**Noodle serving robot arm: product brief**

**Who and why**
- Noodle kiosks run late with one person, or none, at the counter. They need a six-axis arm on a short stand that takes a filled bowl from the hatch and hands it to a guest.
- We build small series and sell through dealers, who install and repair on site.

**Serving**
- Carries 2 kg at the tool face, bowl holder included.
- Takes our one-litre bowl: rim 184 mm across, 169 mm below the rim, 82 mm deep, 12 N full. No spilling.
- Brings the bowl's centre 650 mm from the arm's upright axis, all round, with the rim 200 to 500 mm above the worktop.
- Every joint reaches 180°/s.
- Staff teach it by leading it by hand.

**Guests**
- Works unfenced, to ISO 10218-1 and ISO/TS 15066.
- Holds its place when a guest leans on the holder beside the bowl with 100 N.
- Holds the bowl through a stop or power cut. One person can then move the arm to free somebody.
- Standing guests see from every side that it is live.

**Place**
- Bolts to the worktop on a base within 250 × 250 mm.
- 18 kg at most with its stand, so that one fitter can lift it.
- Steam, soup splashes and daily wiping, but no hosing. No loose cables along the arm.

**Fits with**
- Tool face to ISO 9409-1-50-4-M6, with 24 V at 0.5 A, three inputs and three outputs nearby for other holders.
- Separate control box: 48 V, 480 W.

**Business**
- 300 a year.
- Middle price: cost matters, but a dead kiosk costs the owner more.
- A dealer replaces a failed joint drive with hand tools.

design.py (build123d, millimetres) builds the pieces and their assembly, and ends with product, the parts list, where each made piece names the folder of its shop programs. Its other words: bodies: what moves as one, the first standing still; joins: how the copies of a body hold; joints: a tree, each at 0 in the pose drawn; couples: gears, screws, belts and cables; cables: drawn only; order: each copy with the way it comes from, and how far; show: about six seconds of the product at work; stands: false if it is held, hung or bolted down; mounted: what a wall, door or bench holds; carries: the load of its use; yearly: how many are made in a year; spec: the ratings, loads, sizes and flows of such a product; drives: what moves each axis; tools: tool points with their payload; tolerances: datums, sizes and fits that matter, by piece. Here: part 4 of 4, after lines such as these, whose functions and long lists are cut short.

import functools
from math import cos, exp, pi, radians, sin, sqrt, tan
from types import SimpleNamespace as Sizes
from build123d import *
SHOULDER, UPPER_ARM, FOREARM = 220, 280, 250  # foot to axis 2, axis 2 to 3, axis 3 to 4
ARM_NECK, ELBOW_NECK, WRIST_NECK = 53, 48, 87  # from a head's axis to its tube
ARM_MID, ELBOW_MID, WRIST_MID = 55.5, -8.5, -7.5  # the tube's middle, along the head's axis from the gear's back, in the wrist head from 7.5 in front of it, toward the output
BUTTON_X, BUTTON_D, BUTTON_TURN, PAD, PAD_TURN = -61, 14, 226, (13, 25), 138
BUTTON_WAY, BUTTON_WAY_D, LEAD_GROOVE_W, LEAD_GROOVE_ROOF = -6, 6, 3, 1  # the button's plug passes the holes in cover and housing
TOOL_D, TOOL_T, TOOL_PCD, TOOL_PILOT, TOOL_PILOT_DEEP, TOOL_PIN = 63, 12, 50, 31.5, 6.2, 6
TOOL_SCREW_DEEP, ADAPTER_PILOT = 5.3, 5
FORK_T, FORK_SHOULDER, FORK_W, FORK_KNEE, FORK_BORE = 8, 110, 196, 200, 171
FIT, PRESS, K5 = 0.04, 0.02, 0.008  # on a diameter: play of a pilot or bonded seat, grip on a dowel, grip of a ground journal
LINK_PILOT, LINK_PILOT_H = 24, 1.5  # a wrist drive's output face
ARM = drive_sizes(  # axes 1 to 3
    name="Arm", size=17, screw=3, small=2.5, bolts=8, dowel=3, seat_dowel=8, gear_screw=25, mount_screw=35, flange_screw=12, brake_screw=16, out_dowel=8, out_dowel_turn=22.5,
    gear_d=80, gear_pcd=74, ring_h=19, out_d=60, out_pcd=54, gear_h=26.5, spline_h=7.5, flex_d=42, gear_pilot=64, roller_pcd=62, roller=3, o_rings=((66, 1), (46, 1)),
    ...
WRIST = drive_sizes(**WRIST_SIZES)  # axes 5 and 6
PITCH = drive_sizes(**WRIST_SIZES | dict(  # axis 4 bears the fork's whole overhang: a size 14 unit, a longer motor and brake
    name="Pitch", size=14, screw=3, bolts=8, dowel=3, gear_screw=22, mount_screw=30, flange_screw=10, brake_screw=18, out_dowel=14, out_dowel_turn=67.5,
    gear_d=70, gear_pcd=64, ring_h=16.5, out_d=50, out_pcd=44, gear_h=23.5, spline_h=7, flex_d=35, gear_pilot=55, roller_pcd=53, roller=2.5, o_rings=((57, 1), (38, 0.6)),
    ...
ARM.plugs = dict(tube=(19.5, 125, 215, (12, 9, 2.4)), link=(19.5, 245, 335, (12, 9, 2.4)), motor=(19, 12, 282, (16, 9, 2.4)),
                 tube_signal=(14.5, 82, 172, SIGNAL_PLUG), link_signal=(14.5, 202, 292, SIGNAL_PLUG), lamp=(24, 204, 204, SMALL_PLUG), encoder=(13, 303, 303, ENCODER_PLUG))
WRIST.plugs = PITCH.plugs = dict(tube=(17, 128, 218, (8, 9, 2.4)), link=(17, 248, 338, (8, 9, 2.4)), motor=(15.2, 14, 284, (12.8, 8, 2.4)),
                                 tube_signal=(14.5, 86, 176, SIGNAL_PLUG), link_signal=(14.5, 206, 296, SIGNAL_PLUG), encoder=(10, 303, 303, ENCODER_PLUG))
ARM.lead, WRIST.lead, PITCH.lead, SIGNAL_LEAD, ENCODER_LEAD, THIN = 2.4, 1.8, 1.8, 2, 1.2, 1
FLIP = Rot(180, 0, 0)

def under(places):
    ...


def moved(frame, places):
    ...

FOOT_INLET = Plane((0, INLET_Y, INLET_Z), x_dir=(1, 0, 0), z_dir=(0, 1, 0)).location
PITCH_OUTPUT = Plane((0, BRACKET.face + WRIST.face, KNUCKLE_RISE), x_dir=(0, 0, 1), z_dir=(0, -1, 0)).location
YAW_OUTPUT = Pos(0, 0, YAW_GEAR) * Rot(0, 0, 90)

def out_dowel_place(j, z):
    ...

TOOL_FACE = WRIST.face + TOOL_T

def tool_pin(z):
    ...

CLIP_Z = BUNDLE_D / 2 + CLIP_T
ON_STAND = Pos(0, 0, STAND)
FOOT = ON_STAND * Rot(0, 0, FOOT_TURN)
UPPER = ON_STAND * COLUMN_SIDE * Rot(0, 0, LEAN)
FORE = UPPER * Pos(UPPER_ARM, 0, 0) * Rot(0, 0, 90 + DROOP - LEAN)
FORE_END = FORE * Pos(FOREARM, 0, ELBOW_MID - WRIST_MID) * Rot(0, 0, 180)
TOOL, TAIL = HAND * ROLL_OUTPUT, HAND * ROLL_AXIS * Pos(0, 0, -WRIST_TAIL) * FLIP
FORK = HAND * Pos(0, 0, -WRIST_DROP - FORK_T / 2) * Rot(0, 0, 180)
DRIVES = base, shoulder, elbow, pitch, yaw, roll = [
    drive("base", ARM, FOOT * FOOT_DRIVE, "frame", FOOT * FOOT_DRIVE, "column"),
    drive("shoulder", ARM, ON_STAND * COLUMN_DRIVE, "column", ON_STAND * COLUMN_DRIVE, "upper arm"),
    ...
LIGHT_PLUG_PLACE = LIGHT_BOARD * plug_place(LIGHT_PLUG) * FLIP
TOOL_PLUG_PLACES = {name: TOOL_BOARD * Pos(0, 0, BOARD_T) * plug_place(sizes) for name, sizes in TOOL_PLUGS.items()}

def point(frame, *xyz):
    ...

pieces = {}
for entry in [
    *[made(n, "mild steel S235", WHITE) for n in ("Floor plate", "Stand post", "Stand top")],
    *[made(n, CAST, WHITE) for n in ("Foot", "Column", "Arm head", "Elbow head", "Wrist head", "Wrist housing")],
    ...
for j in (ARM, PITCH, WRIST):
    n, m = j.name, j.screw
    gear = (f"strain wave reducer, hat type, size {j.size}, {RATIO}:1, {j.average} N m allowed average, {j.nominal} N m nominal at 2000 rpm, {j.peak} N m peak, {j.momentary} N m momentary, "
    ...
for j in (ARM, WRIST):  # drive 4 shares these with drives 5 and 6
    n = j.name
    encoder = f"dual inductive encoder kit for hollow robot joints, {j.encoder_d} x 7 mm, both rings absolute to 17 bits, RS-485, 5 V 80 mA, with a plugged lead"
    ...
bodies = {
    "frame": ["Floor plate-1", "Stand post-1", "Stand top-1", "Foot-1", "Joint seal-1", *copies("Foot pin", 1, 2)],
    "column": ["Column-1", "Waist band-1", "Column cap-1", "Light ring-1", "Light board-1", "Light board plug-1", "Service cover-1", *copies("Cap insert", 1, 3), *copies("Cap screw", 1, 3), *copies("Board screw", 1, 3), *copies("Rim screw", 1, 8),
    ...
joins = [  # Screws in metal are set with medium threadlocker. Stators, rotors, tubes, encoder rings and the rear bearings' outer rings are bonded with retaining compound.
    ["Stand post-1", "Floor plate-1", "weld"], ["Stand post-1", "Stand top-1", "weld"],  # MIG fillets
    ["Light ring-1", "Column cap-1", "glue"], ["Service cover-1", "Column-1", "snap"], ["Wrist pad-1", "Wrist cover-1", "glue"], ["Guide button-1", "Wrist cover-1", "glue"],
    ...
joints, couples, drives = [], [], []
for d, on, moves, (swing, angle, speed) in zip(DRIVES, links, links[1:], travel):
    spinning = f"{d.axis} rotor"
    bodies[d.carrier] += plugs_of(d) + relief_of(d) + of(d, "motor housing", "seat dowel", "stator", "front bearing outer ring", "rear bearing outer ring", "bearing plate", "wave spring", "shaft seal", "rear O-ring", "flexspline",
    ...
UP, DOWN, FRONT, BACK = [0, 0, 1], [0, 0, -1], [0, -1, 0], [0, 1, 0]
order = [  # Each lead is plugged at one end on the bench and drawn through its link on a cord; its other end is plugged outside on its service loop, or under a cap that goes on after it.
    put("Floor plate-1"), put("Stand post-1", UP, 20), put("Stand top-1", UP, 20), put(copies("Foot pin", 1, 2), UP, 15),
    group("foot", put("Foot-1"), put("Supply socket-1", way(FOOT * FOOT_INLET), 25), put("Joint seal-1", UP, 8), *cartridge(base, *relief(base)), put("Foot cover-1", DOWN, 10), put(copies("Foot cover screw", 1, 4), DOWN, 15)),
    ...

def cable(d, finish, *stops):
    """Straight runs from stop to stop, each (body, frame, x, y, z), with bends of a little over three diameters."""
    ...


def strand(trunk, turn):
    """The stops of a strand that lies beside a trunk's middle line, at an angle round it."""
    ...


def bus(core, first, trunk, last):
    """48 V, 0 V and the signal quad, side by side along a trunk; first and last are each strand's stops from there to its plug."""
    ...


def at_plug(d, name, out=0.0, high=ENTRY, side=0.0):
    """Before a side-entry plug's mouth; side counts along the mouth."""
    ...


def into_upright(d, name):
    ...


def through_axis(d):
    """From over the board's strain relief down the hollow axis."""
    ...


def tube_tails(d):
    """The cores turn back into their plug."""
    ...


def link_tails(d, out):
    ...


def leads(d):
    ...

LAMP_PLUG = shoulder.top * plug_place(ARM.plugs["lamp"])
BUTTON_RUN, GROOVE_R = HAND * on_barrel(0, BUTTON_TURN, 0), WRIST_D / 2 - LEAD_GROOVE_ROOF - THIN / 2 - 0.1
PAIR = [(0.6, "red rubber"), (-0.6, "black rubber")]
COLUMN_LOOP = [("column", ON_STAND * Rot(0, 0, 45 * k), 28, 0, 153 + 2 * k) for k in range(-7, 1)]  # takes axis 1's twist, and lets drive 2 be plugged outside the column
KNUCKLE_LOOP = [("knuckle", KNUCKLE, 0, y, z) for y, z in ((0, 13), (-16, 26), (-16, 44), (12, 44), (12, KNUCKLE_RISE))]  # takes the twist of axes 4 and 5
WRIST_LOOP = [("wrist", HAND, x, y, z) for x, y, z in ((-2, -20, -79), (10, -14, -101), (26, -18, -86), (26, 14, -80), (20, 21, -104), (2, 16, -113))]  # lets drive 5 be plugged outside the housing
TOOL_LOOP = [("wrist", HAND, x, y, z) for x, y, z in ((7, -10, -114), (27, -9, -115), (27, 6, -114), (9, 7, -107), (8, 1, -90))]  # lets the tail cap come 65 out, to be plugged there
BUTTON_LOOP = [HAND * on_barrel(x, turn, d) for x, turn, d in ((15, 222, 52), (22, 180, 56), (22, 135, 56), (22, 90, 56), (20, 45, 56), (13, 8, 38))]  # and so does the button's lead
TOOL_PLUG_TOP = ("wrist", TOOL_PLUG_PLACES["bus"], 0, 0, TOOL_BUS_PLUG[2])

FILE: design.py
cables = [
    *bus(ARM.core, [[], [], []], [("frame", FOOT * FOOT_INLET, 0, 0, -8), ("frame", FOOT * FOOT_INLET, 0, 0, -19), at_plug(base, "link", 19, 14)], link_tails(base, 7)),
    *bus(ARM.core, tube_tails(base), [*through_axis(base), ("column", ON_STAND, 0, 0, 146), *COLUMN_LOOP, at_plug(shoulder, "link", 36, CLIP_Z), at_plug(shoulder, "link", 8, CLIP_Z)], link_tails(shoulder, 3)),
    *bus(ARM.core, tube_tails(shoulder), [*through_axis(shoulder), *[("upper arm", UPPER, UPPER_ARM * k / 3, y, ARM_MID) for k, y in enumerate((0, 14, -14, 0))], *through_axis(elbow)[::-1]], tube_tails(elbow)),
    *bus(WRIST.core, link_tails(elbow, 6), [("forearm", FORE, x, 0, z) for x, z in ((32, -58), (36.5, -29), (41, -19), (54, -12))] + [("forearm", FORE_END, x, 0, z) for x, z in ((WRIST_NECK - 5, WRIST_MID - 3), (27.7, -27), (27.7, -67))], link_tails(pitch, 4)),
    *bus(WRIST.core, tube_tails(yaw), [*through_axis(yaw), *KNUCKLE_LOOP, *through_axis(pitch)[::-1]], tube_tails(pitch)),
    *bus(WRIST.core, link_tails(yaw, 6), WRIST_LOOP, link_tails(roll, 8)),
    cable(SIGNAL_LEAD, "grey rubber", *into_upright(roll, "tube_signal")[::-1], *strand([*TOOL_LOOP, TOOL_PLUG_TOP], 0)),
    cable(THIN, "black rubber", at_plug(roll, "tube", side=1), at_plug(roll, "tube", 5, side=1), *strand([*TOOL_LOOP, TOOL_PLUG_TOP], 180)),
    *[cable(THIN, finish, ("column", LAMP_PLUG, side, 0, 4.5), ("column", LAMP_PLUG, side, 0, 8.5), ("column", ON_STAND, side, 24, 268), ("column", ON_STAND, side, -24, 274),
            ("column", LIGHT_PLUG_PLACE, side, 0, 12), ("column", LIGHT_PLUG_PLACE, side, 0, 4.5)) for side, finish in PAIR],
    *[cable(THIN, finish, ("wrist", BUTTON_RUN, BUTTON_X + BUTTON_D / 2, side, GROOVE_R), ("wrist", BUTTON_RUN, BUTTON_WAY, side, GROOVE_R), ("wrist", BUTTON_RUN, BUTTON_WAY, side, 25),
            *[("wrist", place, -side, side, side) for place in BUTTON_LOOP], ("wrist", TOOL_PLUG_PLACES["button"], side, 0, 12), ("wrist", TOOL_PLUG_PLACES["button"], side, 0, 4.5)) for side, finish in PAIR],
    *[lead for d in DRIVES for lead in leads(d)],
]


# A pilot and a dowel go in at once, so each is held close to its true position; the dowel holes are reamed with the mill zeroed on the pilot
TRUE_POSITION = 0.025


def held(place, d):
    """A pilot, recess or dowel hole, by a point of its skin 1 mm under its mouth or end."""
    return {"at": point(place, d / 2, 0, -1), "position": TRUE_POSITION}


def drawing(face, *features):
    """Datum A is the face on which the piece seats, datum B its first feature."""
    return {"general": "ISO 2768-mK", "datums": [face, features[0]["at"]], "features": list(features)}


def flange_drawing(j):
    pilot = [] if j is ARM else [held(Pos(0, 0, j.face + LINK_PILOT_H), LINK_PILOT)]
    return drawing([j.tube_d, 0, j.gear_h], held(Pos(0, 0, j.rim_z) * FLIP, j.out_d + FIT), held(*out_dowel_place(j, j.face), j.dowel), *pilot)


def link_register(frame, j):
    """The recess and the dowel hole by which a link sits on a wrist drive's flange."""
    recess, pin = moved(frame, under([Pos(0, 0, WRIST.face), *out_dowel_place(j, WRIST.face)]))
    return held(recess, LINK_PILOT + FIT), held(pin, j.dowel)


tolerances = {
    **{f"{j.name} output flange": flange_drawing(j) for j in (ARM, PITCH, WRIST)},
    "Tool flange": drawing([LINK_PILOT / 2 + 2, 0, WRIST.face], *link_register(Pos(), WRIST), held(Pos(0, 0, TOOL_FACE), TOOL_PILOT), held(*tool_pin(TOOL_FACE), TOOL_PIN)),
    "Adapter": drawing([TOOL_PILOT / 2 + 2, 0, TOOL_FACE], held(Pos(0, 0, TOOL_FACE - ADAPTER_PILOT) * FLIP, TOOL_PILOT - FIT), held(*under(tool_pin(TOOL_FACE)), TOOL_PIN - PRESS)),
    "Knuckle bracket": drawing(point(PITCH_OUTPUT, LINK_PILOT / 2 + 2, 0, WRIST.face), *link_register(PITCH_OUTPUT, PITCH), *link_register(YAW_OUTPUT, WRIST)),
    "together": [["Upper arm tube", "Arm head"], ["Forearm tube", "Elbow head"], ["Forearm tube", "Wrist head"]],
}


def level(base, shoulder, elbow, swivel):
    """A pose in which the bowl stays level."""
    return {"base": base, "shoulder": shoulder, "elbow": elbow, "wrist pitch": -shoulder - elbow, "wrist yaw": swivel, "tool roll": 0}


product = {
    "name": "Six-axis noodle serving arm",
    "yearly": 300,
    "pieces": pieces,
    "bodies": bodies,
    "joins": joins,
    "joints": joints,
    "couples": couples,
    "drives": drives,
    "tools": [{"on": "Tool flange-1", "at": point(TOOL, 0, 0, TOOL_FACE), "payload_kg": 2}],
    "tolerances": tolerances,
    "cables": cables,
    "order": order,
    "show": [
        {"move": level(-25, 22, 14, 25), "seconds": 1.3},  # down to the hatch
        {"move": level(20, -22, 5, -10), "seconds": 1.2},  # lift the bowl
        {"move": level(110, 35, -45, 150), "seconds": 2},  # hand it to the guest
        {"move": {**level(110, 35, -45, 150), "tool roll": 8}, "seconds": 0.5},  # and tip its rim toward them
        {"move": level(0, 0, 0, 0), "seconds": 2},
    ],
    "stands": False,
    "mounted": ["Floor plate-1"],
    "carries": [{"on": ["Fork-1"], "newtons": 12}],  # a full bowl
    "spec": {"grams": 8800 + 400 + 4900,
             "loads": [{"on": "Fork-1", "newtons": 100, "way": DOWN, "at": point(FORK, FORK_KNEE, FORK_W / 2 - 8, FORK_T)}],  # a guest leans on the fork
             "volts": 48, "watts": 480, "mates": [["Tool flange-1", "PCD 50"]]},
}
